Makers of wafer process and inspection tools need a robot that takes single wafers out of a cassette, carries them to stations around it and puts them back. It works in clean air at atmospheric pressure. It lifts, turns and reaches, and hangs in the tool's deck with only its handling end above.

Wafers are 150 mm (0.675 thick, slots at 4.76 pitch) and 200 mm (0.725 thick, 6.35 pitch), 25 to a cassette. Some travel on carrier plates. They may be touched only from behind, and not by metal. Drives must shed nothing onto them. A power cut may catch a wafer inside a cassette: the robot must then keep its height and its grip, and still know where it stands.

The deck has a hole of 245 mm, three M8 threads on a 257 mm circle and two 5 mm pins on 264 mm. The tool supplies vacuum at -80 kPa through a 3 x 2 mm hose. A separate controller supplies 24 V DC, with three servo outputs of 3.5 A, through a D-sub 15 for power and a D-sub 25 for signals.

The maker builds precision machinery. It has a machine shop and sheet-metal shop, and regular suppliers of castings, mouldings, forgings, extrusions, technical ceramics, coatings, electronics and catalogue drive parts.

| Target | Limit |
|---|---|
| Wafer centre from the turning axis, extended | at least 380 mm |
| Circle swept while turning with a 200 mm wafer | at most 360 mm |
| Lift | at least 160 mm |
| Turning range | at least 340 degrees |
| Lift speed; turning speed | at least 200 mm/s; 300 degrees/s |
| Load on the wafer seat, extended | 0.8 kg |
| Repeatability at the wafer's centre | 0.1 mm |
| Depth below the deck's top face | at most 340 mm |
| Mass without outside cables | at most 25 kg |
| Volume | 400 a year |

# The design

**What the cassette and the deck ask for**

Twenty-five slots span 24 x 6.35 = 152 mm, and lifting a wafer off its ledge adds about 6 mm. I take 178 mm of lift. While the robot turns, a 200 mm wafer must stay within a radius of 180 mm, so its centre may stand at most 80 mm out. Extended, it must reach 380 mm. That is 300 mm of straight travel from a body that passes through a 245 mm hole.

I size for 1 kg instead of 0.8. At full reach the load gives 9.8 N x 0.43 m = 4.2 N m. With an arm of about 1.5 kg, the tilting moment is near 7 N m.

**Choices that set the layout**

| Question | Option | Verdict |
|---|---|---|
| Straight reach | One-stage slide | 300 mm of stroke plus a 60 mm slider needs the whole 360 mm circle, with no width left |
| | Two-stage slide | Fits, but puts two sets of rails at wafer level |
| | **Two equal links with belts** | Folds over its own centre; belts stay under covers |
| Turning and reach motors | On the lifted carriage | 1.4 kg more to lift, and motor and encoder cables that flex at every stroke |
| | **On the base, through ball splines** | No motor cable moves |
| Lift drive | Screw beside the column | 480 N peak at 70 mm offset puts 34 N m on the guides |
| | **Screw on the centre line** | Pushes in line with the column; stands inside the hollow shafts |
| Blade | Aluminium | About a fifth of alumina's stiffness: some 6 mm of sag against 3.6 mm of air |
| | **Alumina, 2 mm** | About 1.2 mm of sag estimated at 1 kg |

**An arm that keeps its heading**

Both links are 122 mm between pivots. A 56-tooth pulley stands still at the shoulder and drives 28 teeth at the elbow, so the outer link turns back at twice the rate. A 22-tooth pulley fixed to the inner link drives 44 teeth at the wrist, which restores the heading. The wrist therefore runs straight through the centre.

I stop with each link still 15 degrees off the reach line: 2 x 122 x cos 15 = 236 mm to the wrist. The wafer's centre lies 195 mm further, at 431 mm. For turning, the wrist is drawn 131 mm behind the axis; wafer edge and wrist bar then both stay within a radius of 164 mm.

The blade has 247 mm² of suction pockets: 247 x 0.08 = 19.8 N. A canal in its underside, closed by a foil strip, feeds them. The valve is open at rest, so the grip survives a power cut while the supply holds.

**Three drives in one drum**

The depth is a plain stack: base 12, stop sleeve 39, buffer 3, ball bush 70, stroke 178, buffer 3 = 305 mm. The motor belts run in the height of the stop sleeves.

- Lift: a 0.18 N m motor, 2.5:1, and a 12 x 10 ball screw. 3600 / 2.5 x 10 / 60 = 240 mm/s, and 0.18 x 2.5 x 2π / 0.01 x 0.85 = 240 N. The motor has a spring brake.
- Turning and reach: 72/18 x 96/32 = 12:1, giving 0.18 x 12 x 0.92 = 2.0 N m. The reach train turns by both angles together, at most 660 degrees/s, or 1320 rpm at its motor.
- Batteryless absolute encoders keep all positions, so no axis searches after a power cut.

The carriage runs on two 16 mm rods. Tilting presses on the ends of its long bushes with about 7 N m / 0.05 m = 140 N, shared by the two, against a rating of 1230 N for each. Three rollers in a ring that turns with the column guide it where it leaves the flange.

Vacuum enters the turning shaft between two lip seals, and passes elbow and wrist through hollow posts. Only a vacuum hose, thin switch leads and an earth wire follow the carriage.

**Pieces and how they are made**

At 400 a year, cast housings would still need every bearing seat machined, so I cut them from stock. In steel, the two end plates alone would add about 7 kg and break the mass limit.

| Pieces | Material | Process and what it asks |
|---|---|---|
| Flange, base, carriage, yoke | 6061-T6 | Milled; related seats cut in one set-up |
| Links and covers | 6061-T6, black anodised | Milled; dowels hold the inner link's pivot distance |
| Made pulleys, bearing housings | 6061-T6 | Turned, the 22-tooth pulley milled; tooth gaps milled |
| Column, reach shaft | Stainless 304 | Turned from hollow bar; the shaft's seal land ground and chromed |
| Elbow post, idler studs | Stainless 303 | Turned, flats milled |
| Wrist post | 7075-T6 | Turned |
| Shell | 5052-H32 | Laser-cut, rolled, welded, powder coated |
| Blade | Alumina | Cut green, fired, ground, diamond-drilled |

Motors, screw, splines, rods, bushes, bearings, belts, idlers, seals, valve, sensors and switches are bought.

**Assembly from the foot upward**

Foot bearing, splines and motor drives go on the base. The carriage is built apart with column, shafts, both its belts and the screw, then lowered over the rods. Posts and flange follow; the flange is tightened with the carriage at the top, so the guides settle its place. Then come the inner link, outer link and blade, a leak test, and the shell from below.

The blade travels folded over the outer link. At installation its three screws come out, its dowel is lifted, and it is moved 38 degrees into its working place.

**Check against the brief**

| Target | Verdict |
|---|---|
| Reach 380 mm | Met: 431 |
| Swept circle 360 mm | Met: 328, arm withdrawn as above |
| Lift 160 mm | Met: 178; the last 2 mm at each end are crept |
| Turning 340 degrees | Met: 380, limited by the controller |
| 200 mm/s; 300 degrees/s | Met by calculation: 240; 360 |
| 0.8 kg | To be tested: 19.8 N of suction, sag estimated |
| Repeatability 0.1 mm | Missed until the belt tensions are worked out and set; then to be tested, and at risk |
| Depth 340 mm | 305 without the lift screw's brake; to be checked with it, as 35 is left |
| Deck hole 245 mm | Met: 243 over the shell's screw heads, cables and hose off |
| Deck threads and pins | Circles match: bolt holes on 257, pin holes on 264; the buyer has yet to give their angles |
| Vacuum and controller | Connections match: barb for the 3 x 2 mm hose, D-sub 15 and 25, 3.5 A at each motor's rated torque; twice that torque, the peak, takes 7 A, which the buyer must confirm; how long it may last must be checked against the D-sub's contacts, rated 5 A |
| Slots | Met for bare wafers on a level blade: 2 thick, leaving 2.1 and 3.6 of air; the arm's droop and tilt at full reach must be measured against that. Carrier plates: open until their thickness is known from the buyer, then to be tested |
| Mass 25 kg | Estimated 19; to be weighed |
| Power cut | Missed for height, which hangs on the lift belt until the lift screw has its own brake; grip and position are kept while the tool's vacuum and the belts hold |
| Touch from behind, no metal | Met: only the alumina blade touches the wafer |
| Nothing shed onto wafers | To be tested: drives are covered, but the links aren't sealed |
| 400 a year | Processes chosen for it; not costed |

Weak spots I accept, but for the changes and checks named, which must come before release (the model still lacks the lift screw's brake and its sensor, and the worked-out belt tensions):

- Belt teeth have play in their grooves unless tension beds them. It could reach an estimated 1.5 mm at the blade, so belt tension decides repeatability. The tension that keeps the teeth bedded at peak torque must be worked out for each belt, set by gauge and tested at the wafer's centre; it will load belts, shafts and bearings harder, so these must be checked for it.
- The lift brake acts through a belt. If that belt tears, the arm can sink. The lift screw itself must get a spring brake that closes at a power cut and also when the belt fails under power, which a sensor on the screw has to notice, as the encoder sits on the motor. Only under the base is there room for the brake: 340 - 305 = 35 mm. Its torque, how far the arm sinks before it grips, the screw's way to it through the closed foot, and the wiring of brake and sensor have to be worked out.
- The robot stores no vacuum. If the tool's supply fails with the power, the grip goes. Whether it lasts is a question to the buyer, still open; if it doesn't, a non-return valve and a reservoir, sized for the leakage, must be added at the inlet.
- At the top of the lift the rollers stand only 24 mm above the middle of the column's bearing pair, so they steady it least there; repeatability must be tested at that height too.
- Changing either belt on the carriage means stripping the carriage.
- The blade passes 1.5 mm over the outer link, and sag takes an estimated 0.5 mm of that at 1 kg. The gap must be measured under load; if it closes, the wrist's hub must be made taller.
- The links are covered but not sealed, and the wrist hose leaves through a chamfered hole without a grommet. Each idler slot ends 3.2 mm from its middle, and the foot of the stud clamped over it reaches at least 4 mm at every setting; screws and the hatch close the links' other fixed openings. The turning joints keep narrow gaps, as rubbing seals would shed dust too. A particle count at the wafer has to show whether that is enough.
- The levelling jacks stand between the hold-down bolts, so the flange must be shimmed at each bolt before tightening.

design.py (build123d, millimetres) builds the pieces and their assembly, and ends with product, the parts list, where each made piece names the folder of its shop programs. Its other words: bodies: what moves as one, the first standing still; joins: how the copies of a body hold; joints: a tree, each at 0 in the pose drawn; after: joints that move first; holds_by: the pair that keeps a setting, or hand, or load; flexible: thin and springy; stops: copies that meet at the end of a range; couples: gears, screws, belts and cables; order: each copy with the way it comes from, and how far; show: about six seconds of the product at work; comes_out: pulls right out; yearly: how many are made in a year; spec: the ratings, loads, sizes and flows of such a product; turn: leaves its place by turning; drives: what moves each axis; tools: tool points with their payload; unit: two parts of one bought reducer or screw; harnesses: wires and cables with their ends, holds and runs, cut to length; tolerances: datums, sizes and fits that matter, by piece. Part 1 of 6:

FILE: design.py
"""Atmospheric wafer handling robot: lift, theta and reach, with a two-link arm and a vacuum blade."""
import math
from functools import cache

from build123d import *


# ---------------------------------------------------------------- standards
PITCH = {2: 0.4, 2.5: 0.45, 3: 0.5, 4: 0.7, 5: 0.8, 6: 1, 8: 1.25}
CLEAR = {2: 2.4, 2.5: 2.9, 3: 3.4, 4: 4.5, 5: 5.5, 6: 6.6, 8: 9}
HEAD = {2: 3.8, 2.5: 4.5, 3: 5.5, 4: 7, 5: 8.5, 6: 10, 8: 13}
COUNTERBORE = {2: 4.2, 2.5: 5, 3: 6, 4: 8, 5: 10, 6: 12, 8: 15}
SINK = {3: 3, 4: 4.5, 5: 5.5, 6: 6.5, 8: 10}  # depth of the counterbore
KEY = {2: 1.5, 2.5: 2, 3: 2.5, 4: 3, 5: 4, 6: 5, 8: 6}
BEARINGS = {"607": (7, 19, 6), "608": (8, 22, 7), "7000": (10, 26, 8), "71801": (12, 21, 5), "6806": (30, 42, 7), "6808": (40, 52, 7), "71813": (65, 85, 10),
            "9008": (90, 106, 8)}
CIRCLIPS = {8: (7.6, 0.8, 1.4, 3.2), 30: (28.6, 1.5, 3, 5)}  # DIN 471, by shaft: groove, thickness, width, lugs
WASHER, LOCK_WASHER, END_WASHER, PULLEY_WASHER = (4.3, 9, 0.8), (4.1, 7.6, 0.9), (5.3, 15, 1), (3.2, 9, 0.8)  # bore, outside, thickness
SERRATED_WASHER = {3: (3.2, 6, 0.4), 4: (4.3, 8, 0.5)}  # DIN 6798 A, pressed flat
PRESS, SLIP, HUB_PLAY = 0.015, 0.03, 0.06  # interference of pressed bearing rings, clearance of spigots and of large hubs
DRIVE_PRESS, QUILL_PRESS, CLOSE_SLIP = 0.006, 0.01, 0.01  # in the drives only the turning inner rings are pressed; outer rings and pulleys slide
PRELOAD = 0.02  # an angular contact pair's inner spacer is so much shorter than its gap: about 85 N in the arm's joints, 280 N under the column
BOND = 0.02  # play of the thin bearing rings that turn: they are set in retaining compound, as a press would alter their clearance and preload
TAKE_UP = 0.8  # gap under each clamp of a bearing pair, whose two rings together may be 0.5 short
PIN_SEAT = {3: 2.98, 4: 3.98}  # reamers for the holes in which dowels stay
BELT_PITCH, BELT_LAND, BELT_BACK, BELT_TOOTH = 3, 0.38, 0.8, 1.14  # GT3 3MGT, the positioning profile
BELT_W, OUTER_BELT_W = 9, 6
TOOTH_TIP_R, TOOTH_FLANK_R, TOOTH_FLANK_SET, TOOTH_CORNER = 0.85, 1.52, 0.61, 0.25  # the 3 mm GT tooth; a flank's centre lies so far beyond its middle
GROOVE_EASE, FACE = 1.35, 10  # a groove has the tooth's form and depth, with radii larger by GROOVE_EASE / teeth, so that the tooth can roll in
BELT_MARGIN = (FACE - BELT_W) / 2

# ---------------------------------------------------------------- pose
INNER_ANGLE, OUTER_ANGLE, BLADE_ANGLE = 65, 169, -25
HEADING = (INNER_ANGLE + OUTER_ANGLE) / 2 - 180  # the reach line; the blade is parked off it
LIFT_STROKE, THETA_SWEEP, STRETCHED = 178, 380, 15  # STRETCHED: least angle between a link and the reach line
PAYLOAD_KG = 1

# ---------------------------------------------------------------- housing
FLANGE_D, FLANGE_T, FLANGE_TOP = 280, 19, 324
FLANGE_Z = FLANGE_TOP - FLANGE_T
MOUNT_R, MOUNT_ANGLES = 128.5, (60, 180, 300)  # M8 to the tool's deck
LEVEL_R, LEVEL_ANGLES = 130, (0, 120, 240)  # M5 jacks lift the flange level; it is then shimmed round each M8 bolt, and they are backed off before the bolts are tightened
LEVEL_SCREW_L = 16
LOCATE_R, LOCATE_ANGLES = 132, (90, 270)  # deck pins of 5
SHELL_D, SHELL_T, SHELL_Z, SHELL_TOP = 239, 2, 0.5, 307.5
SHELL_GROOVE, SHELL_GROOVE_DEPTH = (233.6, 240), 3
VENTS, VENT_D, VENT_SINK_D, VENT_Z, VENT_START = 14, 7, 9, 33, -91.5
SHELL_SCREW_ANGLES = (20, 110, 200, 290)
LABEL_ANGLE, LABEL_SPAN, LABEL_Z, LABEL_H, LABEL_T = -80.5, 38, 94, 160, 0.15
BASE_D, BASE_T = 234.6, 12
POST_R, POST_ANGLES = 112, (90, 229.5, 310.5)
POST_W, POST_T, POST_FACE, POST_DOWEL, POST_DOWEL_L = 25, 12, 104.5, (110.5, 8), 12
WINDOW_ANGLE, WINDOW_RI, WINDOW_RO, WINDOW_END, WINDOW_LEAN, WINDOW_CORNER, WINDOW_T = -103, 70.5, 113, 19, 14, 8, 3
WINDOW_SCREW_R, WINDOW_SCREW_HALF, WINDOW_BEVEL = 93, 23, 0.5
DISPLAY_WELL, DISPLAY_LAND, BAR_R, BAR_HALF = 11, 5, 83, 12
LED_BAR_W, LED_BAR_H, LED_SEGMENTS, LED_PITCH = 5, 4.5, 10, 2.2
DISPLAY_SCREWS, DISPLAY_WASHER_T, DISPLAY_PLUG_R = [(101, -22), (101, 22)], 0.5, 87
WINDOW_LEDGE, DISPLAY_OPENING = 3, (18, 46, 4.5)
PLUG_D, PLUG_T, PLUG_PRESS = 21, 4, 0.06
BOARD_T = 1.6

# ---------------------------------------------------------------- drives
SPLINE_R, SPLINE_ANGLE = 70, {"theta": -37, "reach": -143}
SPLINE_D, SPLINE_END, SPLINE_TOP, SPLINE_RELIEF, SPLINE_MOUTH = 10, 8, 310, 18, 24
SPLINE_FLOAT, SPLINE_TAIL = 1, 2  # the shaft slides in its upper bearing, and a circlip holds it in the lower
SPLINE_FOOT_D, SPLINE_FOOT_T, SPLINE_FOOT_SPIGOT, SPLINE_FOOT_PCD = 44, 3, 28, 36
SPLINE_NUT_D, SPLINE_NUT_L, SPLINE_NUT_Z, KEYWAY_L, KEYWAY_DEPTH = 21, 33, 91, 13, 1.5
KEY_PIN_Z = [SPLINE_NUT_Z + (SPLINE_NUT_L + side * (KEYWAY_L - 3)) / 2 for side in (-1, 1)]
ROD_D, ROD_R, ROD_ANGLES, ROD_Z, ROD_TOP = 16, 70, (55, 125), 8, 315
ROD_SEAT_L = ROD_TOP - FLANGE_Z + 1
ROD_FLOAT, BUSH_FLOAT = 0.6, 0.3  # the base alone spaces the rods: the second has a slot in the flange, and its bush finds its place before it is screwed tight
BUSH_D, BUSH_L, BUSH_FLANGE_D, BUSH_FLANGE_T, BUSH_PCD, BUSH_GRIP = 28, 70, 48, 6, 38, 1.9
BUFFER_D, BUFFER_T = 26, 3
TEETH = {"motor": 18, "lift": 45, "driven": 72, "spline": 32, "shaft": 96, "shoulder": 56, "elbow": 28, "post": 22, "wrist": 44}
BELT_TEETH = {"lift": 92, "motor": 94, "shaft": 116, "inner": 126, "outer": 118}
DRIVE_Z = 32.5  # middle of the three motor belts
BRACKET_D, BRACKET_H, BRACKET_FLOOR, BRACKET_ROOF, BRACKET_GAP, BRACKET_BOLT, BRACKET_SLIDE = 50, 51, 13, 6, 38, 17, 4
BRACKET_CORNER, BRACKET_LIP_D, BRACKET_LIP_T = 3.5, 14, 5.5
LOCK_SLOPE, LOCK_X, LOCK_H, LOCK_L, LOCK_WELL_D = 45, -15, 1.1, 10, 5
MOTOR_D, MOTOR_L, MOTOR_PCD, MOTOR_PILOT, MOTOR_SHAFT_D, MOTOR_SHAFT_L = 42, 78, 32, 22, 6, 14
MOTOR_Z, MOTOR_OPENING_D = BASE_T + BRACKET_H, 24  # the pilot is free in the bracket: the motor is centred by its shaft's outboard bearing, then screwed tight
MOTOR_TORQUE, MOTOR_RPM, MOTOR_AMPS = 0.18, 3600, 3.5
DRIVE_SHAFT_D, DRIVE_HEAD_D, DRIVE_STEM_L, DRIVE_SHAFT_L, DRIVE_SCREW_H = 8, 14, 29, 42.5, 35
DRIVE_SHAFT_Z, DRIVE_JOURNAL_L, DRIVE_BORE_L = 18, 6.5, 12
PINION_L, PINION_SCREW_H, PINION_FLAT, FLAT_DEPTH = 20.2, 10, 5, 0.5
PINION_FLAT_Z = DRIVE_Z + PINION_SCREW_H - DRIVE_SHAFT_Z
DRIVEN_HUB_D, DRIVEN_HUB_L, DRIVEN_WEB_T, DRIVEN_RIM_T, DRIVEN_SCREW_DROP, DRIVEN_SCREW_ANGLES = 22, 11, 4, 5, 6, (0, 90)
SCREW_D, SCREW_LEAD, SCREW_L, SCREW_JOURNAL, SCREW_TURN = 12, 10, 235, 10, -90
SCREW_Z, SCREW_FOOT = DRIVE_Z + FACE / 2, 2.5
NUT_D, NUT_L, NUT_FLANGE_D, NUT_FLANGE_T, NUT_PCD, NIPPLE_THREAD = 24, 40, 40, 10, 32, 5.5
FOOT_D, FOOT_FLANGE_T, FOOT_SPIGOT, FOOT_BODY_D, FOOT_PCD, FOOT_Z, FOOT_TOP = 57, 8, 41, 38, 49, 7.5, 26.5
FOOT_LIP_D, FOOT_GAP, LIFT_BOSS_D, FOOT_NUT = 22, 0.25, 14.5, (16, 5)  # the nut: across flats, height
FOOT_SHOULDER_Z = FOOT_Z + 2 * BEARINGS["7000"][2]
RETAINER_Z, RETAINER_FLOOR, RETAINER_PCD = 0.3, 1.2, 33

# ---------------------------------------------------------------- carriage and column
YOKE_Z, YOKE_T, YOKE_W, YOKE_END, YOKE_LEG, YOKE_DOWEL, YOKE_EYE_D = 54, 17.5, 24, 63, 10, 7.5, 66
YOKE_BOLT, NUT_OPENING_D = YOKE_END - YOKE_LEG / 2, NUT_D + 0.5
GUN_WAY_X, GUN_WAY_W, GUN_WAY_DEPTH = 28, 16, 3  # under the yoke, for the grease gun
GALLERY_Z, GALLERY_W, SEAL_STEP = 66, 2, 3
SEAL_D, SEAL_W, SEAL_LIP, SEAL_LEAD = 39, 2.1, 0.15, 1.3  # the lips stand so much proud before they are fitted
GLAND_D, GLAND_W, GLAND_BORE = 42, 2.4, SEAL_D + 0.4
SEAL_FLANGE_D, SEAL_FLANGE_T, SEAL_NIP = 45.6, 0.5, 0.1  # each seal's flange is squeezed so much against the lantern ring, and can't turn
LANTERN_D, LANTERN_BORE, LANTERN_ROOT, LANTERN_H, LANTERN_HOLES = 46, 40.4, 44, 2 * SEAL_STEP - GLAND_W, 3
NIP_H = LANTERN_H / 2 + SEAL_FLANGE_T - SEAL_NIP  # from the gallery's middle to the yoke's step below, and to the gland ring above
GLAND_RING_D, GLAND_RING_T, GLAND_PCD, GLAND_SEAT = 62, 2.5, 55, (48.6, 0.8)
GLAND_RING_Z, GLAND_RECESS_D = YOKE_Z + YOKE_T - GLAND_RING_T, GLAND_RING_D + 0.5
CARRIAGE_Z, CARRIAGE_T, CARRIAGE_EAR, HUB_D, CLAMP_PCD, CLAMP_T, CLAMP_SKIRT = 97, 21, 25, 102, 93.5, 3, 2
CARRIAGE_TOP = CARRIAGE_Z + CARRIAGE_T
BUSH_Z = CARRIAGE_TOP + BUSH_FLANGE_T - BUSH_L
CARRIAGE_BORE, CARRIAGE_BAY_R, CARRIAGE_CLIP_H, CARRIAGE_CLIP_X, CLIP_FLAT_R, CLIP_FLAT_ANGLE = 80, 27.5, 5.5, 22, 24, 45
QUILL_BEARING_Z, QUILL_SPACER_L, QUILL_COLLAR_D, QUILL_LIP_D = (99, 111), 5, 33.5, 38  # each spline pulley's hub is a quill round its nut
QUILL_LOCK_ANGLE, QUILL_LOCK_Z, QUILL_SPACER_D = {"theta": -60, "reach": -120}, QUILL_BEARING_Z[1] - QUILL_SPACER_L / 2, BEARINGS["6806"][1] - 0.2
TENSION_ANGLE, ECCENTRIC_D, ECCENTRIC_WAIST, ECCENTRIC_LOCK_H = {"theta": -10, "reach": -170}, 12, (11, 5), 10.5
ECCENTRIC_HEAD_D, ECCENTRIC_HEAD_H, ECCENTRIC_FLATS = 14, 5.5, 8
THETA_BEARING_Z, THETA_SPACER_L = (99, 119), 10
CLAMP_Z = THETA_BEARING_Z[1] + BEARINGS["71813"][2]
PULLEY_Z = {"theta": 85.5, "reach": 73.5}  # lower ends of the teeth
HOME_DISC_D, HOME_DISC_T, HOME_NOTCH_W, HOME_NOTCH_R = 104, 1, 4, 49
REACH_HOME = 160  # the inner link's angle from the reach line: nearly drawn back
COLUMN_D, COLUMN_BORE, COLUMN_Z, COLUMN_FOOT_PCD, COLUMN_TOP_PCD, COLUMN_GAP = 70, 49, 95.7, 58.5, 61, 0.5
COLUMN_OPENING_D = COLUMN_D + 2 * COLUMN_GAP
SHAFT_D, SHAFT_BORE, SHAFT_Z, SHAFT_TOP, SHAFT_PCD = 40, 26, 60.5, 321, 32.5
SEAL_LAND_L = YOKE_Z + YOKE_T + 1 - SHAFT_Z  # the land runs on past the gland ring, as short bearing rings let the shaft down by up to 0.6
SHAFT_FLAT_Z, SHAFT_FLAT_W, SHAFT_REGISTER_D, SHAFT_REGISTER_L = PULLEY_Z["reach"] + FACE / 2, 6, 26.5, 5
SHAFT_FLAT_ANGLES, PASSAGE, NECK_DOWEL = (90, 180), (SHAFT_PCD / 2, 0), (0, SHAFT_PCD / 2)
HOSE_LEAN = 15  # both barbs in the inner link lean away from the idler, so that their hose lies between the belt's runs
REACH_HUB_D, REACH_COLLAR_D, SHOULDER_FLANGE_T, SHOULDER_SPIGOT_L = 46, 43, 7, 2.7
NECK_D, NECK_SINK, NECK_PORT_Z, NECK_SPOT_D, NECK_SLOT_DEPTH = 44, 16, 355.3, 7, 3.5
SWITCH_L, SWITCH_T, SWITCH_HOLES, SWITCH_TIP, LIFT_SWITCH = 19, 6, (9.5, 14.5), 45.7, (-18.5, 40)
LIMIT_PIN, LIMIT_PIN_PROUD, LIMIT_ANGLE, SWITCH_BEAM = (-6, 76), 8, 130, 2.5  # pin and vane break their beams 2 before the buffers
VANE_T, VANE_X, VANE_W, VANE_FOOT, VANE_TOP, VANE_SCREWS = 1.5, -14.5, 14, 15, 53, [(-3.5, -10), (-10.5, -10)]

# ---------------------------------------------------------------- column guide in the flange
GUIDE_BEARING_Z, GUIDE_SHOULDER_D, GUIDE_SHOULDER_T, GUIDE_RELIEF_D, GUIDE_CLAMP_PCD = 312, 94, 1, 99, 113
ROLLERS, ROLLER_D, ROLLER_W, ROLLER_HUB_L, ROLLER_SQUEEZE, AXLE_D, AXLE_L = 3, 8, 4, 4.8, 0.15, 3, 12
ROLLER_R, ROLLER_Z = (COLUMN_D + ROLLER_D) / 2 - ROLLER_SQUEEZE, GUIDE_BEARING_Z + BEARINGS["9008"][2] / 2
RING_BAY_W, KEEPER_BAY_W = ROLLER_HUB_L + 0.2, ROLLER_W + 2
GUIDE_SPLIT_Z, GUIDE_TOP, KEEPER_GAP, KEEPER_PCD = ROLLER_Z + AXLE_D / 2, GUIDE_BEARING_Z + BEARINGS["9008"][2] + GUIDE_SHOULDER_T, 0.1, 80

# ---------------------------------------------------------------- arm
LINK, PIVOT_ZONE = 122, 0.04  # both pivot distances, and the tolerance of the seats' places
INNER_W, INNER_STRAIGHT, INNER_NOSE_D, INNER_WALL, LINK_CHAMFER = 83, 103, 60, 6, 0.4
INNER_Z, INNER_FLOOR_T, INNER_FRAME_H, INNER_COVER_T = 325.5, 6, 28, 6.5
INNER_FRAME_Z = INNER_Z + INNER_FLOOR_T
INNER_COVER_Z = INNER_FRAME_Z + INNER_FRAME_H
RIM_R, RIM_SINK, NECK_SCREW_PCD, NECK_PILOT = 38.3, 2, 21, 1
RIM_SCREWS = [(-RIM_R, 0), *[(x, s * y) for x, y in ((0, RIM_R), (55, RIM_R), (116, 36)) for s in (1, -1)], (149, 0)]
RIM_DOWELS, RIM_DOWEL_PROUD = [(15, RIM_R), (95, RIM_R)], 3  # they hold the pivot distance
HATCH, HATCH_L, HATCH_W, HATCH_T, HATCH_CORNER, HATCH_GAP = (71, -14), 66, 36, 2, 4, 0.2
HATCH_OPENING, HATCH_SCREWS = (52, 30), [(x, y) for x in (-29.5, 29.5) for y in (-10, 10)]
OUTER_W, OUTER_BOSS_Z, OUTER_Z, OUTER_H, OUTER_COVER_T = 58, 367, 372, 20.5, 1.5
OUTER_WALL, OUTER_FLOOR_T, WRIST_BAY_D = 6, 3, 51  # the bay lets the belt down past the wrist's hub
OUTER_FLOOR_Z, OUTER_COVER_Z = OUTER_Z + OUTER_FLOOR_T, OUTER_Z + OUTER_H
OUTER_SCREWS = [(-25.7, 0), *[(x, y) for x in (15, 60, 105) for y in (25.7, -25.7)]]
JOINT_POST_D, JOINT_SHOULDER_D, JOINT_THREAD, JOINT_PITCH, JOINT_NUT_D, JOINT_NUT_SLOT = 12, 14.5, 3, 1, 17, (2, 0.8)
JOINT_RUN_ON = 1.5 * JOINT_PITCH  # each post's thread runs on under its upper bearing, so that the nut also clamps rings that are short
ELBOW_HUB_D, WRIST_HUB_D = 40, 44
ELBOW_OPENING_D, WRIST_OPENING_D = ELBOW_HUB_D + 1, WRIST_HUB_D + 1
INNER_TEETH_Z, ELBOW_TOP, ELBOW_PCD = 341, 368.5, 33
ELBOW_FOOT_D, ELBOW_FOOT_T, ELBOW_FOOT_PCD, ELBOW_STEM_D = 34, 7, 25, 9.5
ELBOW_SPIGOT_D, ELBOW_SPIGOT_L, ELBOW_SEAT, ELBOW_MOUTH_D, ELBOW_FOOT_SINK = 16, 4, (18.6, 0.8), 6, 2.5
ELBOW_STOP_R, ELBOW_STOP_W, ELBOW_STOP_DEPTH, ELBOW_OVERRUN = 25.3, 3.3, 3, 4
SWIVEL_D, SWIVEL_T, SWIVEL_SPIGOT_D, SWIVEL_ROOT, OUTER_PORT_Z = 42, 8.5, 19, 7.05, 378  # its O-rings are squeezed 12% and run in PFPE grease
POST_PULLEY_Z, POST_PULLEY_T, OUTER_BELT_Z = 384, 7.5, 388
TONGUE_W, TONGUE_Z, TONGUE_TOP, TONGUE_SLOT_L, PULLEY_WELL_D = 5.5, 386, 388.5, 13.5, 10  # the elbow post's tongue keys the post pulley
PULLEY_WELL_Z = TONGUE_TOP + 0.2
WRIST_CAP_T = 3.5
WRIST_WELL_D, WRIST_WELL_CHAMFER, WRIST_NUT_ROOM_D = 7.5, 0.8, 23
WRIST_SPIGOT_D, WRIST_CAP_PCD, WRIST_Z, WRIST_NUT_Z, WRIST_TOP, WRIST_BARB_Z = 26, 37, 381.5, 396, 397.5, 390
IDLER_D = 28  # the belts ask for 25 or more on their backs
IDLER_X, IDLER_SIDE, IDLER_STUD_H, IDLER_THROW, IDLER_FLATS, IDLER_FLAT_H = 62, {"inner": 1, "outer": -1}, 10, 2, 10, 4
IDLER_FOOT_D, IDLER_COLLAR_D, IDLER_PIN_L, IDLER_BORE, IDLER_PRESS, IDLER_HUB_D, IDLER_FLANGE = 12, 7, 8, 5, 0.01, 7.4, (30, 0.7)
IDLER_TRAVEL, IDLER_WAY, IDLER_WAY_DEPTH, STUD_HEAD_ROOM = 3, (10.1, 16, 3), 1, (6.5, 2)  # a stud slides by its flats in a way across the link
TENSION_SCREW_H, TENSION_SCREW_L = 3, {"inner": 20, "outer": 16}  # a screw in the link's side pushes it
BAR_Z, BAR_T, BAR_D, BAR_NOSE_X, BAR_NOSE_W, BAR_NOSE_SLOPE, BAR_HOLE_D, BAR_PORT_X = 395.5, 7, 64, 64.5, 52, 4.7, 17, 51
BAR_PCD, BAR_SCREW_L, BAR_THREAD_L, BAR_DOWEL, BAR_DOWEL_PROUD, BAR_SLOT_DEPTH, BAR_NUT_ROOM = 32, 12, 9, (17, 0), 3, 3.5, (20, 4)
BAR_SETTINGS = (0, BLADE_ANGLE - HEADING)  # the wrist's hub takes the bar's dowel and screws on the reach line for work, or over the outer link for transport
BLADE_T, BLADE_WAIST_X, BLADE_WAIST_W, FORK_X, FORK_W, CROTCH_X, TIP_X, TINE_W = 2, 163, 28, 185, 50, 198, 231, 6.5
BLADE_CORNERS = {BLADE_WAIST_X: 20, FORK_X: 8, TIP_X: 3, CROTCH_X: 3}
BLADE_ROOT_X, BLADE_STEP_X, BLADE_SEAT, BLADE_SCREWS = 30, 29.8, (8.2, 0.8), [(x, y) for x in (35, 46, 57) for y in (17, -17)]
BLADE_WASHER, BLADE_HEAD, BLADE_SCREW_L, BLADE_WELL_D = (2.2, 5, 0.3), (4, 0.5), 4, 6  # flat heads on soft washers load the ceramic only in compression
BLADE_WELL_DEPTH = BLADE_WASHER[2] + BLADE_HEAD[1]
PAD_X, PAD_YS, TINE_PAD_X, MARK_X, WAFER_X = 189, (-15, -5, 5, 15), 222, 120, 195
TINE_Y = (FORK_W - TINE_W) / 2
PADS, TINE_PADS = [(PAD_X, y) for y in PAD_YS], [(TINE_PAD_X, TINE_Y), (TINE_PAD_X, -TINE_Y)]
PAD_SIZE, TINE_PAD_SIZE, PAD_DEPTH, MARK_L, CENTRE_MARK_L, MARK_W = (9, 5), (12, 4), 0.3, 25, 37, 1
TIP_RAMP_L, TIP_RAMP_H = 2, 0.8  # the tines slip under a wafer
CANAL_W, CANAL_DEPTH, CANAL_BEND, SUCTION_D = 2, 1, 4, 1.8
STRIP_W, STRIP_T, STRIP_OVER, STRIP_FILM = 4.2, 0.1, 1.5, 0.05  # the strip runs on past the canal's ends, on an adhesive film that doesn't flow
REBATE_W, REBATE_DEPTH, REBATE_OVER = 5, 0.3, 3.5  # it takes the strip, sunk, if the blade fires 1% small or large

# ---------------------------------------------------------------- vacuum line
HOSE_D, BARB = 3, {3: (4.5, 2.5), 5: (6.35, 3)}  # barbs by thread: across flats, height of the hexagon
BARB_L, BARB_THREAD, BARB_HOLE_L, ANGLE_BARB_W, ANGLE_BARB_H = 5, 3.5, 6, 7, 4
DUCT_D, PASSAGE_D, BRANCH_D, CROSS_HOLE_D = 4.2, 2.5, 2, 1.8
VALVE_W, VALVE_FOOT_T, VALVE_LEAD_H, SENSOR_W, SENSOR_PORT_H = 17, 7, 24, 10, 3.5

# ---------------------------------------------------------------- connections
PANEL_ANGLE, PANEL_R, PANEL_T, PANEL_W, PANEL_H, PANEL_BOLT = 124, 106, 8, 66, 78, 22
SOCKET_Z = {25: 42, 15: 62}  # signal and motor D-sub
DSUB = {25: (53, 47, 38.5), 15: (39.2, 33.3, 24.8)}  # IEC 60807-3 shells B and A: flange, screws, shell
SOCKET_BACK, SOCKET_FRONT, HOOD_L, SERVICE_Z, INLET_Y, EARTH_Y = 10, 7, 42, 81, 16, -16
OPENING_Z, OPENING_W, OPENING_H, OPENING_CORNER = 60, 62, 58, 4
MANIFOLD_Z, MANIFOLD_H, MANIFOLD_T, MANIFOLD_X, MANIFOLD_SCREWS = 200, 24, 12, (-43, 8), (6, 18)
SUPPLY_X, ARM_X, VALVE_SCREW, PORT_SEAT, BRANCH_H = -32, -22, 12, (5.2, 0.8), 11
BOARD_ANGLE, CARRIER_R, CARRIER_T, CARRIER_W, CARRIER_H, CARRIER_FOOT, STANDOFF_D, STANDOFF_L = 168, 78, 3, 60, 104, 28, 4.2, 5
BOARD_W, BOARD_H, BOARD_DROP = 64, 88, 58
TAIL_W, TAIL_L, TAIL_TIE_DROP = 10, 28, 127  # the carrier's tail holds the signal wires below their plug
TAIL_Y = (TAIL_W - CARRIER_W) / 2
SENSOR_SPOTS = [(-24, 8), (-24, -12)]  # blade vacuum, supply vacuum
TRIMMER_SPOTS, LAMP_SPOT, SERVICE_HOLE_D = [(-6, 12), (-6, -16)], (14, 39), 8  # their set points and the supply lamp, each behind a hole in the shell
BOARD_SCREWS = [(u, v) for u in (-25, 25) for v in (-39, 39)]
CARRIER_SCREWS = [(CARRIER_R + 20, -18), (CARRIER_R + 20, 18)]
TIE_MOUNTS = [((10, 84), 0), ((70, 70), -35), ((-52, 22), -68), ((-34, -66), -90)]  # place on the base, way of the wires
TIE_MOUNT_H, TIE_SCREW, LEAD_Z = 5, (-8, 0), MOTOR_Z + 70
LEAD_ANGLE = {"lift": 190, "theta": 80, "reach": 65}
ENCODER_D, ENCODER_LEAD = 34, {"lift": (200, 188), "theta": (-60, 174), "reach": (-95, 173)}  # angle, height
CLIP_D, CLIP_W, CLIP_T, CLIP_ARM, PANEL_TIE_Z = 4, 10, 1.2, 10, 84
POST_CLIP_Z = {"loop": 180, "low": MANIFOLD_Z + MANIFOLD_SCREWS[0], "middle": 248, "high": 270}
CARRIAGE_BOND_H = 15  # a wire earths the carriage to the rear post

# ---------------------------------------------------------------- signals
ENCODER = {axis: [f"{axis.upper()}_DATA_{pole}" for pole in "PN"] for axis in ENCODER_LEAD}  # RS-485, half duplex: the controller asks, the encoder answers with position and CRC
TACHO = {axis: [f"{axis.upper()}_TACHO{pole}" for pole in "12"] for axis in SPLINE_ANGLE}
HOME = [f"{axis.upper()}_HOME" for axis in ENCODER]
PAIRS, PAIR_D = [*ENCODER.values(), *TACHO.values()], 1.8  # balanced, and twisted all the way from motor to controller
PLUGS = {"controller": ("J1", ["+24V_IN", "GND", "VALVE_ON", "GND", "WAFER_HELD", "GND", "VACUUM_OK", "GND", "LIFT_LIMIT_OUT", "LIFT_HOME_OUT", "THETA_HOME_OUT", "GND",
                               "REACH_HOME_OUT", "GND", *[net for pair in PAIRS for net in pair]]),  # two by two, as the signal cable's twelve pairs
         "reach": ("J2", ["+5V", "GND", *ENCODER["reach"], *TACHO["reach"], "GND"]),  # the last pin takes the screen
         "lift": ("J3", ["+5V", "GND", *ENCODER["lift"], "GND"]),
         "theta": ("J4", ["+5V", "GND", *ENCODER["theta"], *TACHO["theta"], "GND"]),
         "display": ("J5", ["+5V", "GND", "VS1", "VS2"]),
         "home": ("J6", [net for signal in HOME for net in ("+5V", signal, "GND")]),
         "valve": ("J7", ["+24V", "VALVE"]),
         "limit": ("J8", ["+5V", "LIFT_LIMIT", "GND"])}

# ---------------------------------------------------------------- controller cables
CABLE_D = {"signal": 10, "power": 9}
COIL_Z, COIL_RISE, COIL_START, COIL_STEP = 11, 22, 95, 35  # three turns round the foot, clockwise, with a radius at each step
COIL = [228, 203, 186, 179, 176, 170, 165, 166, 172, 183, 181, 174, 164, 161, 159, 154, 149, 149, 155, 163, 160, 154, 146, 138, 134, 133, 132, 132, 134, 136, 136]
LAST = len(COIL) - 1
COIL_TIES = [3.25, 5.5, 8, 10.25, 12.25, 15, 18, 21, 23.75, 25.25, 28]  # the steps at which the two cables are tied together
COIL_HOLDS = [0, *[step + part for step in COIL_TIES for part in (0, 0.25)], LAST]

UP, DOWN = (0, 0, 1), (0, 0, -1)
ON = (Align.CENTER, Align.CENTER, Align.MIN)
FLIP = Rot(180, 0, 0)


# ================================================================ layout helpers
def polar(r, angle):
    return r * math.cos(math.radians(angle)), r * math.sin(math.radians(angle))


def towards(start, end):
    return math.degrees(math.atan2(end[1] - start[1], end[0] - start[0]))


def ring(pcd, count, start=0, centre=(0, 0)):
    """The points of a bolt circle."""
    return [(centre[0] + x, centre[1] + y) for x, y in (polar(pcd / 2, start + k * 360 / count) for k in range(count))]


def at(xy, z, angle=0):
    return Pos(xy[0], xy[1], z) * Rot(0, 0, angle)


def radial(r, angle, z):
    """A place whose z axis points outward."""
    return Rot(0, 0, angle) * Pos(r, 0, z) * Rot(0, 90, 0)


def solve(f, low, high):
    for _ in range(50):
        middle = (low + high) / 2
        low, high = (middle, high) if f(middle) * f(low) > 0 else (low, middle)
    return low


def pitch_r(pulley):
    return TEETH[pulley] * BELT_PITCH / math.tau


def tip_d(pulley):
    return 2 * (pitch_r(pulley) - BELT_LAND)


class BeltPath:
    """A belt's pitch line, anticlockwise round wheels (x, y, radius); an idler on the belt's back has a negative radius."""

    def __init__(self, wheels, teeth=1, groove=0):
        runs = []
        for (x0, y0, r0), (x1, y1, r1) in zip(wheels, wheels[1:] + wheels[:1]):
            span = math.hypot(x1 - x0, y1 - y0)
            lean = math.asin((r0 - r1) / span)
            runs.append((math.atan2(y1 - y0, x1 - x0) + lean, span * math.cos(lean)))
        self.legs, self.length, self.teeth = [], 0, teeth
        for k, (x, y, r) in enumerate(wheels):
            wrap = abs(r) * (math.copysign(1, r) * (runs[k][0] - runs[k - 1][0]) % math.tau)
            self.legs.append((self.length, x, y, r, runs[k - 1][0], wrap))
            self.length += wrap + runs[k][1]
        self.first = (math.radians(groove + 90) - runs[-1][0]) * wheels[0][2] % BELT_PITCH

    def spot(self, s, out):
        s %= self.length
        start, x, y, r, heading, wrap = [leg for leg in self.legs if leg[0] <= s][-1]
        heading, run = heading + min(s - start, wrap) / r, max(s - start - wrap, 0)
        return x + (r + out) * math.sin(heading) + run * math.cos(heading), y - (r + out) * math.cos(heading) + run * math.sin(heading)

    def groove(self):
        """The angle at which the second toothed wheel has a groove."""
        start, _, _, r, heading, _ = next(leg for leg in self.legs[1:] if leg[3] > 0)
        return math.degrees(heading + (self.first - start) % BELT_PITCH / r) - 90


def centres(belt, large, small):
    return solve(lambda c: BeltPath([(0, 0, pitch_r(large)), (c, 0, pitch_r(small))]).length - BELT_TEETH[belt] * BELT_PITCH, 50, 150)


def arm_belt(belt, far, near, groove):
    """A link's belt, with its idler set in until the belt is tight."""
    def wheels(y):
        others = [(IDLER_X, y, -IDLER_D / 2 - BELT_BACK), (0, 0, pitch_r(near))]
        return [(LINK, 0, pitch_r(far)), *others[::IDLER_SIDE[belt]]]
    y = solve(lambda y: BeltPath(wheels(y)).length - BELT_TEETH[belt] * BELT_PITCH, IDLER_SIDE[belt] * (pitch_r(far) + pitch_r(near) + IDLER_D) / 2, 0)
    return BeltPath(wheels(y), BELT_TEETH[belt], groove), (IDLER_X, y)


def carriage_belt(axis, groove):
    """A belt from a spline pulley to the column or the reach shaft, likewise."""
    def wheels(r):
        others = [(*SPLINE[axis], pitch_r("spline")), (*polar(r, TENSION_ANGLE[axis]), -IDLER_D / 2 - BELT_BACK)]
        return [(*CENTRE, pitch_r("shaft")), *others[::SIDE[axis]]]
    r = solve(lambda r: BeltPath(wheels(r)).length - BELT_TEETH["shaft"] * BELT_PITCH, 62, 72)
    return BeltPath(wheels(r), BELT_TEETH["shaft"], groove), polar(r, TENSION_ANGLE[axis])


CENTRE, FAR, SIDE = (0, 0), (LINK, 0), {"theta": 1, "reach": -1}
ELBOW = polar(LINK, INNER_ANGLE)
WRIST = (ELBOW[0] + polar(LINK, OUTER_ANGLE)[0], ELBOW[1] + polar(LINK, OUTER_ANGLE)[1])
RODS = [polar(ROD_R, a) for a in ROD_ANGLES]
MOTOR_R = centres("lift", "lift", "motor")
SPLINE = {axis: polar(SPLINE_R, a) for axis, a in SPLINE_ANGLE.items()}
MOTOR_SPREAD = math.degrees(math.acos((MOTOR_R ** 2 + SPLINE_R ** 2 - centres("motor", "driven", "motor") ** 2) / (2 * MOTOR_R * SPLINE_R)))
MOTOR = {"lift": polar(MOTOR_R, -90), "theta": polar(MOTOR_R, SPLINE_ANGLE["theta"] + MOTOR_SPREAD), "reach": polar(MOTOR_R, SPLINE_ANGLE["reach"] - MOTOR_SPREAD)}
DRIVEN = {"lift": CENTRE, **SPLINE}
PULL = {axis: towards(xy, DRIVEN[axis]) for axis, xy in MOTOR.items()}

# Each wheel stands so that its grooves take the belt's teeth.
OUTER_BELT, OUTER_IDLER = arm_belt("outer", "wrist", "post", HEADING - OUTER_ANGLE)
INNER_BELT, INNER_IDLER = arm_belt("inner", "elbow", "shoulder", OUTER_ANGLE - INNER_ANGLE)
TONGUE_ANGLE = (INNER_ANGLE + HOSE_LEAN - OUTER_ANGLE - OUTER_BELT.groove()) % (360 / TEETH["post"])  # from a groove of the post pulley
SHAFT_TURN = {"theta": INNER_ANGLE + INNER_BELT.groove(), "reach": INNER_ANGLE}
SHAFT_BELT, TENSIONER = ({axis: carriage_belt(axis, turn)[k] for axis, turn in SHAFT_TURN.items()} for k in (0, 1))
ECCENTRIC = {axis: ring(2 * IDLER_THROW, 1, TENSION_ANGLE[axis] - 90 * SIDE[axis], xy)[0] for axis, xy in TENSIONER.items()}
DRIVEN_TURN = {axis: belt.groove() for axis, belt in SHAFT_BELT.items()}
MOTOR_BELT = {"lift": BeltPath([(*CENTRE, pitch_r("lift")), (*MOTOR["lift"], pitch_r("motor"))], BELT_TEETH["lift"], SCREW_TURN),
              **{axis: BeltPath([(*xy, pitch_r("driven")), (*MOTOR[axis], pitch_r("motor"))], BELT_TEETH["motor"], DRIVEN_TURN[axis]) for axis, xy in SPLINE.items()}}
ROTOR_TURN = {axis: PULL[axis] + (belt.groove() - PULL[axis]) % (360 / TEETH["motor"]) + 160 for axis, belt in MOTOR_BELT.items()}


# ================================================================ feature helpers
def profile(*corners):
    """Half the section of a turned piece, from (diameter, z) corners."""
    with BuildSketch(Plane.XZ) as section:
        Polygon(*[(d / 2, z) for d, z in corners], align=None)
    return section.sketch


def bore(start, way, d, depth):
    add(Solid.make_cylinder(d / 2, depth, Plane(origin=start, z_dir=way)), mode=Mode.SUBTRACT)


def drill(points, z, d, depth, way=DOWN):
    add([Solid.make_cylinder(d / 2, depth, Plane(origin=(x, y, z), z_dir=way)) for x, y in points], mode=Mode.SUBTRACT)


def drill_inward(r, angle, z, d, depth):
    bore((*polar(r, angle), z), (*polar(-1, angle), 0), d, depth)


def counterbore(points, z, m, sink, depth, way=DOWN):
    drill(points, z, CLEAR[m], depth, way)
    drill(points, z, COUNTERBORE[m], sink, way)


def countersink(points, z, m, depth, way=DOWN):
    """For ISO 10642 heads."""
    drill(points, z, CLEAR[m], depth, way)
    add([Solid.make_cone(1.12 * m, m / 2, 0.62 * m, Plane(origin=(x, y, z), z_dir=way)) for x, y in points], mode=Mode.SUBTRACT)


def dowel_seats(points, z, depth, way=DOWN):
    """For two dowels of 3: a hole that places the piece, and a slot that only sets its heading."""
    hole, slot = points
    drill([hole], z, 3, depth, way)
    extrude(dowel_slot(at(slot, z, towards(hole, slot))), depth, dir=way, mode=Mode.SUBTRACT)


def dowel_slot(place):
    with BuildSketch(Plane(place)) as slot:
        SlotCenterToCenter(1.5, 3)
    return slot.sketch


def flat(r, angle, z, height):
    """A milled flat, r from the axis."""
    with Locations(at(polar(r, angle), z, angle)):
        Box(5, 30, height, align=(Align.MIN, Align.CENTER, Align.CENTER), mode=Mode.SUBTRACT)


def seal_grooves(gallery, root, d):
    """A vacuum gallery between the grooves of two O-rings of 1.5."""
    for z in (gallery - SEAL_STEP, gallery, gallery + SEAL_STEP):
        revolve(profile((root, z - 1), (d, z - 1), (d, z + 1), (root, z + 1)), Axis.Z, mode=Mode.SUBTRACT)


def groove(pulley):
    """The tooth gap on +x of a 3MGT pulley: a round bottom in which the belt's tooth beds, two flanks, and round corners."""
    tip, ease = tip_d(pulley) / 2, GROOVE_EASE / TEETH[pulley]
    bottom_r, flank_r = TOOTH_TIP_R + ease, TOOTH_FLANK_R + ease
    bottom = Vector(tip - BELT_TOOTH + bottom_r, 0)  # the centres of the three arcs
    flank = bottom + (math.sqrt((flank_r - bottom_r) ** 2 - TOOTH_FLANK_SET ** 2), -TOOTH_FLANK_SET)
    angle = solve(lambda a: (flank - polar(tip - TOOTH_CORNER, a)).length - flank_r - TOOTH_CORNER, 0, 180 / TEETH[pulley])
    low, high = (flank + (centre - flank).normalized() * flank_r for centre in (bottom, Vector(polar(tip - TOOTH_CORNER, angle))))
    with BuildSketch() as gap:
        with BuildLine():
            Line((tip + 1, 0), polar(tip, angle))
            RadiusArc(polar(tip, angle), high, TOOTH_CORNER)
            RadiusArc(high, low, -flank_r)
            mirror(about=Plane.XZ)
            ThreePointArc(low, (tip - BELT_TOOTH, 0), (low.X, -low.Y))
        make_face()
    return gap.sketch


def grooves(pulley, z):
    return Sketch(PolarLocations(0, TEETH[pulley]) * groove(pulley).face().moved(Pos(0, 0, z)))


def window_outline(z, inset=0, short=0, angle=0):
    """A piece of a ring, with leaning ends and round corners."""
    end, (x, y) = WINDOW_END - inset - short, polar(2 * WINDOW_RO, WINDOW_LEAN)
    with BuildSketch(Plane(at(CENTRE, z, angle))) as face:
        Circle(WINDOW_RO - inset)
        Circle(WINDOW_RI + inset, mode=Mode.SUBTRACT)
        Polygon((0, -end), (x, -end - y), (x, end + y), (0, end), align=None, mode=Mode.INTERSECT)
        fillet([v for e in face.edges().filter_by(GeomType.LINE) for v in e.vertices()], WINDOW_CORNER - inset)
    return face.sketch


def inner_outline(z, inset=0):
    """The inner link: round at the shoulder, straight sides, drawn in to a nose round the elbow."""
    r, nose = INNER_W / 2 - inset, INNER_NOSE_D / 2 - inset
    lean = math.degrees(math.acos((r - nose) / (LINK - INNER_STRAIGHT)))
    (ax, ay), (bx, by) = polar(r, lean), polar(nose, lean)
    with BuildSketch(Plane.XY.offset(z)) as face:
        with BuildLine():
            ThreePointArc((0, r), (-r, 0), (0, -r))
            for side in (1, -1):
                Line((0, side * r), (INNER_STRAIGHT, side * r))
                RadiusArc((INNER_STRAIGHT, side * r), (INNER_STRAIGHT + ax, side * ay), side * r)
                Line((INNER_STRAIGHT + ax, side * ay), (LINK + bx, side * by))
            ThreePointArc((LINK + bx, -by), (LINK + nose, 0), (LINK + bx, by))
        make_face()
    return face.sketch


def outer_outline(z, inset=0):
    with BuildSketch(Plane.XY.offset(z)) as face:
        SlotCenterPoint((LINK / 2, 0), FAR, OUTER_W - 2 * inset)
    return face.sketch


def bar_outline():
    """The wrist bar: round at the pivot, with tangent sides that close in to its nose."""
    corner = (BAR_NOSE_X, BAR_NOSE_W / 2)
    x, y = polar(BAR_D / 2, math.degrees(math.atan2(corner[1], corner[0]) + math.acos(BAR_D / 2 / math.hypot(*corner))))
    with BuildSketch() as face:
        with BuildLine():
            Polyline((x, -y), (corner[0], -corner[1]), corner, (x, y))
            ThreePointArc((x, y), (-BAR_D / 2, 0), (x, -y))
        make_face()
    return face.sketch


def canal(width, over=0):
    """The vacuum canal under the blade: along the middle, across the fork and out into both tines; over lengthens its three ends."""
    half, root, tip = width / 2, BAR_PORT_X - over, TINE_PAD_X + over
    with BuildSketch() as face:
        with BuildLine() as fork:
            FilletPolyline((tip, -TINE_Y), (PAD_X, -TINE_Y), (PAD_X, TINE_Y), (tip, TINE_Y), radius=CANAL_BEND)
        make_face(fork.wire().offset_2d(half).edges())
        SlotCenterPoint(((root + PAD_X - half) / 2, 0), (root, 0), width)
    return face.sketch


def sleeve(bore_d, outer_d, length):
    with BuildPart() as piece:
        revolve(profile((bore_d, 0), (outer_d, 0), (outer_d, length), (bore_d, length)), Axis.Z)
    return piece.part


def circlip_groove(shaft):
    groove, thickness, _, _ = CIRCLIPS[shaft]
    return sleeve(groove, shaft + 1, thickness + 0.1)


def turned_by(angle, points):
    return [tuple(Vector(*p).rotate(Axis.Z, angle))[:2] for p in points]


def at_far_end(points):
    """The same pattern round a link's outer pivot."""
    return [(LINK + x, y) for x, y in points]


# ================================================================ hole patterns
MOUNT_BOLTS = [polar(MOUNT_R, a) for a in MOUNT_ANGLES]
LEVEL_SCREWS = [polar(LEVEL_R, a) for a in LEVEL_ANGLES]
DECK_PINS = [polar(LOCATE_R, a) for a in LOCATE_ANGLES]
WINDOW_SCREWS = [polar(WINDOW_SCREW_R, side * WINDOW_SCREW_HALF) for side in (1, -1)]
FOOT_SCREWS, RETAINER_SCREWS, MOTOR_SCREWS = ring(FOOT_PCD, 4), ring(RETAINER_PCD, 4, 45), ring(MOTOR_PCD, 4, 45)
SPLINE_FOOT_SCREWS = ring(SPLINE_FOOT_PCD, 3)
SPLINE_FEET_SCREWS = [(x + u, y + v) for x, y in SPLINE.values() for u, v in SPLINE_FOOT_SCREWS]
NUT_BOLTS, GLAND_SCREWS, CLAMP_SCREWS = ring(NUT_PCD, 4, 45), ring(GLAND_PCD, 6), ring(CLAMP_PCD, 4)
COLUMN_FOOT_SCREWS, COLUMN_TOP_SCREWS = ring(COLUMN_FOOT_PCD, 6), ring(COLUMN_TOP_PCD, 6)
NECK_SCREWS, LINK_SCREWS = ring(SHAFT_PCD, 4, 45), ring(NECK_SCREW_PCD, 3, 60)
ELBOW_POST_SCREWS, ELBOW_SCREWS = ring(ELBOW_FOOT_PCD, 4, 45), ring(ELBOW_PCD, 4, 45)
ELBOW_FOOT_SCREWS = at_far_end(turned_by(HOSE_LEAN, ELBOW_POST_SCREWS))
WRIST_POST_SCREWS, BAR_SCREWS = ring(WRIST_CAP_PCD, 6, 30), ring(BAR_PCD, 3, 60)
VENT_ANGLES = [a for a in (VENT_START + k * 360 / VENTS for k in range(VENTS)) if abs(a - PANEL_ANGLE) > 22]
SERVICE_HOLES = [(BOARD_ANGLE + math.degrees(math.asin(2 * u / (SHELL_D - SHELL_T))), FLANGE_Z - BOARD_DROP + v) for u, v in (*TRIMMER_SPOTS, LAMP_SPOT)]  # angle, height
POSTS = [polar(POST_R, a) for a in POST_ANGLES]
POST_DOWELS = [turned_by(a, [POST_DOWEL])[0] for a in POST_ANGLES]
PANEL_BOLTS = [(PANEL_R - PANEL_T / 2, y) for y in (-PANEL_BOLT, PANEL_BOLT)]
BRACKET_BOLTS = [(0, -BRACKET_BOLT), (0, BRACKET_BOLT)]
BUSH_SCREWS = [p for xy in RODS for p in ring(BUSH_PCD, 4, 0, xy)]
ELBOW_STOP = (LINK - ELBOW_STOP_R, 0)
YOKE_BOLTS = [(0, YOKE_BOLT), (0, -YOKE_BOLT)]
YOKE_DOWELS = [(YOKE_DOWEL, YOKE_BOLT), (YOKE_DOWEL, -YOKE_BOLT)]
VANE = (VANE_X, LIFT_SWITCH[1])
HOME_BEAM = {axis: (side * (YOKE_W + SWITCH_T) / 2, SWITCH_TIP + SWITCH_BEAM) for axis, side in SIDE.items()}  # 1.5 inside the discs' edge
NOTCH_ANGLE = {axis: towards(CENTRE, HOME_BEAM[axis]) - home for axis, home in (("theta", SHAFT_TURN["theta"]), ("reach", HEADING + REACH_HOME))}
LIMIT_SWITCH = at(LIMIT_PIN, FLANGE_Z, LIMIT_ANGLE) * Pos(-SWITCH_BEAM, 0) * FLIP
GUIDE_CLAMPS, KEEPER_SCREWS = ring(GUIDE_CLAMP_PCD, 3, 30), ring(KEEPER_PCD, ROLLERS, 180 / ROLLERS)
ECCENTRIC_LOCK = {axis: at(xy, 0) * radial(ECCENTRIC_WAIST[0] / 2, towards(xy, MOTOR[axis]), ECCENTRIC_LOCK_H) for axis, xy in ECCENTRIC.items()}  # from the screw's tip outward
TIE_SCREWS = [ring(2 * TIE_SCREW[0], 1, angle, xy)[0] for xy, angle in TIE_MOUNTS]
CARRIAGE_BACK = RODS[0][1] + CARRIAGE_EAR
CARRIAGE_CLIPS = [((CARRIAGE_CLIP_X, CARRIAGE_BACK), 90), (ring(2 * CLIP_FLAT_R, 1, CLIP_FLAT_ANGLE, RODS[0])[0], CLIP_FLAT_ANGLE)]  # screw, way it faces

# ================================================================ housing
def make_base_plate():
    with BuildPart() as plate:
        Cylinder(BASE_D / 2, BASE_T, align=ON)
        chamfer(plate.edges().filter_by(GeomType.CIRCLE), 0.5)
        drill([CENTRE], BASE_T, FOOT_SPIGOT, BASE_T)
        drill(FOOT_SCREWS, BASE_T, 4, BASE_T)
        drill(SPLINE.values(), BASE_T, SPLINE_FOOT_SPIGOT, BASE_T)
        drill(SPLINE.values(), 0, SPLINE_FOOT_D + 1, SPLINE_FOOT_T, UP)
        drill(SPLINE_FEET_SCREWS, BASE_T, 3, BASE_T)
        drill(RODS, BASE_T, ROD_D, BASE_T - ROD_Z)
        countersink(RODS, 0, 6, BASE_T, UP)
        counterbore(POSTS, 0, 5, SINK[5], BASE_T, UP)
        with BuildSketch():  # the counterbores open into the rim
            for angle in POST_ANGLES:
                SlotCenterPoint(polar(POST_R + 5, angle), polar(POST_R, angle), COUNTERBORE[5])
        extrude(amount=SINK[5], mode=Mode.SUBTRACT)
        drill(POST_DOWELS, BASE_T, 4, BASE_T)
        counterbore(turned_by(PANEL_ANGLE, PANEL_BOLTS), 0, 4, SINK[4], BASE_T, UP)
        drill([(VANE[0] + x, VANE[1] + y) for x, y in VANE_SCREWS] + TIE_SCREWS, BASE_T, 3, BASE_T)
        for width, depth in ((CLEAR[5], BASE_T), (COUNTERBORE[5], SINK[5])):  # the motor brackets slide to tension their belts
            with BuildSketch():
                with Locations(*[at(MOTOR[axis], 0, PULL[axis]) * Pos(*xy) for axis in MOTOR for xy in BRACKET_BOLTS]):
                    SlotCenterToCenter(BRACKET_SLIDE, width)
            extrude(amount=depth, mode=Mode.SUBTRACT)
        for angle in SHELL_SCREW_ANGLES:
            drill_inward(BASE_D / 2, angle, BASE_T / 2, 3, 8)
    return plate.part


def make_post():
    height, middle = FLANGE_Z - BASE_T, POST_FACE + POST_T / 2
    with BuildPart() as post:
        Box(POST_T, POST_W, height, align=ON)
        drill([(POST_R - middle, 0)], height, 6, 16)
        drill([(POST_R - middle, 0)], 0, 5, 13, UP)
        drill([(POST_DOWEL[0] - middle, POST_DOWEL[1])], 0, PIN_SEAT[4], POST_DOWEL_L / 2 + 1, UP)
        for z in {*POST_CLIP_Z.values(), *[MANIFOLD_Z + h for h in MANIFOLD_SCREWS]}:
            bore((-POST_T / 2, 0, z - BASE_T), (1, 0, 0), 4, POST_T)
    return post.part


def clamp_bays():
    """Room for the washers that hold the guide bearing."""
    with BuildSketch() as bays:
        for xy in GUIDE_CLAMPS:
            SlotCenterPoint(polar(BEARINGS["9008"][1] / 2, towards(CENTRE, xy)), xy, WASHER[1] + 1)
    return bays.sketch


def make_top_flange():
    """The guide rods alone place it; it is screwed tight on the posts with the carriage at the top."""
    with BuildPart() as flange:
        Cylinder(FLANGE_D / 2, FLANGE_T, align=ON)
        fillet(flange.edges().sort_by(Axis.Z)[-1], 1.5)
        chamfer(flange.edges().sort_by(Axis.Z)[0], 0.5)
        drill([CENTRE], FLANGE_T, COLUMN_OPENING_D, FLANGE_T)
        counterbore(MOUNT_BOLTS, FLANGE_T, 8, SINK[8], FLANGE_T)
        drill(LEVEL_SCREWS + DECK_PINS, FLANGE_T, 5, FLANGE_T)
        counterbore(POSTS, FLANGE_T, 6, SINK[6], FLANGE_T)
        drill(SPLINE.values(), FLANGE_T, PLUG_D, PLUG_T)
        extrude(window_outline(FLANGE_T, -0.2, 0, WINDOW_ANGLE), -WINDOW_T, mode=Mode.SUBTRACT)
        drill(turned_by(WINDOW_ANGLE, WINDOW_SCREWS), FLANGE_T - WINDOW_T, 2, 7)
        # well of the display board, with an opening for its plug
        extrude(window_outline(FLANGE_T, WINDOW_LEDGE, DISPLAY_LAND, WINDOW_ANGLE), -DISPLAY_WELL, mode=Mode.SUBTRACT)
        with BuildSketch():
            with Locations(at(polar(DISPLAY_PLUG_R, WINDOW_ANGLE), 0, WINDOW_ANGLE)):
                RectangleRounded(*DISPLAY_OPENING)
        extrude(amount=FLANGE_T, mode=Mode.SUBTRACT)
        drill(turned_by(WINDOW_ANGLE, DISPLAY_SCREWS), FLANGE_T, 2.5, FLANGE_T)
        # underside: shell groove, seats of the column guide, the rods and the spline bearings
        add(sleeve(*SHELL_GROOVE, SHELL_GROOVE_DEPTH), mode=Mode.SUBTRACT)
        _, seat, width = BEARINGS["9008"]
        clamps = GUIDE_BEARING_Z - FLANGE_Z
        revolve(profile((0, 0), (seat + 0.5, 0), (seat + 0.5, clamps - 1), (seat, clamps), (seat, clamps + width), (0, clamps + width)), Axis.Z, mode=Mode.SUBTRACT)
        drill([CENTRE], 0, GUIDE_RELIEF_D, GUIDE_TOP + COLUMN_GAP - FLANGE_Z, UP)
        extrude(clamp_bays(), clamps, mode=Mode.SUBTRACT)
        drill(GUIDE_CLAMPS, clamps, 4, 9.5, UP)
        drill([tuple((LIMIT_SWITCH * Pos(x, 0)).position)[:2] for x in SWITCH_HOLES], 0, 2, 5.5, UP)
        drill(SPLINE.values(), 0, SPLINE_MOUTH, 5, UP)
        drill(SPLINE.values(), 0, BEARINGS["608"][1] - PRESS, SPLINE_TOP - FLANGE_Z + BEARINGS["608"][2] + SPLINE_FLOAT, UP)
        drill(SPLINE.values(), 0, SPLINE_RELIEF, FLANGE_T, UP)
        drill(RODS[:1], 0, ROD_D, ROD_SEAT_L, UP)
        with BuildSketch():
            with Locations(RODS[1]):
                SlotCenterToCenter(ROD_FLOAT, ROD_D, rotation=towards(*RODS))
        extrude(amount=ROD_SEAT_L, mode=Mode.SUBTRACT)
        drill(turned_by(BOARD_ANGLE, CARRIER_SCREWS), 0, 4, 11, UP)
    return flange.part
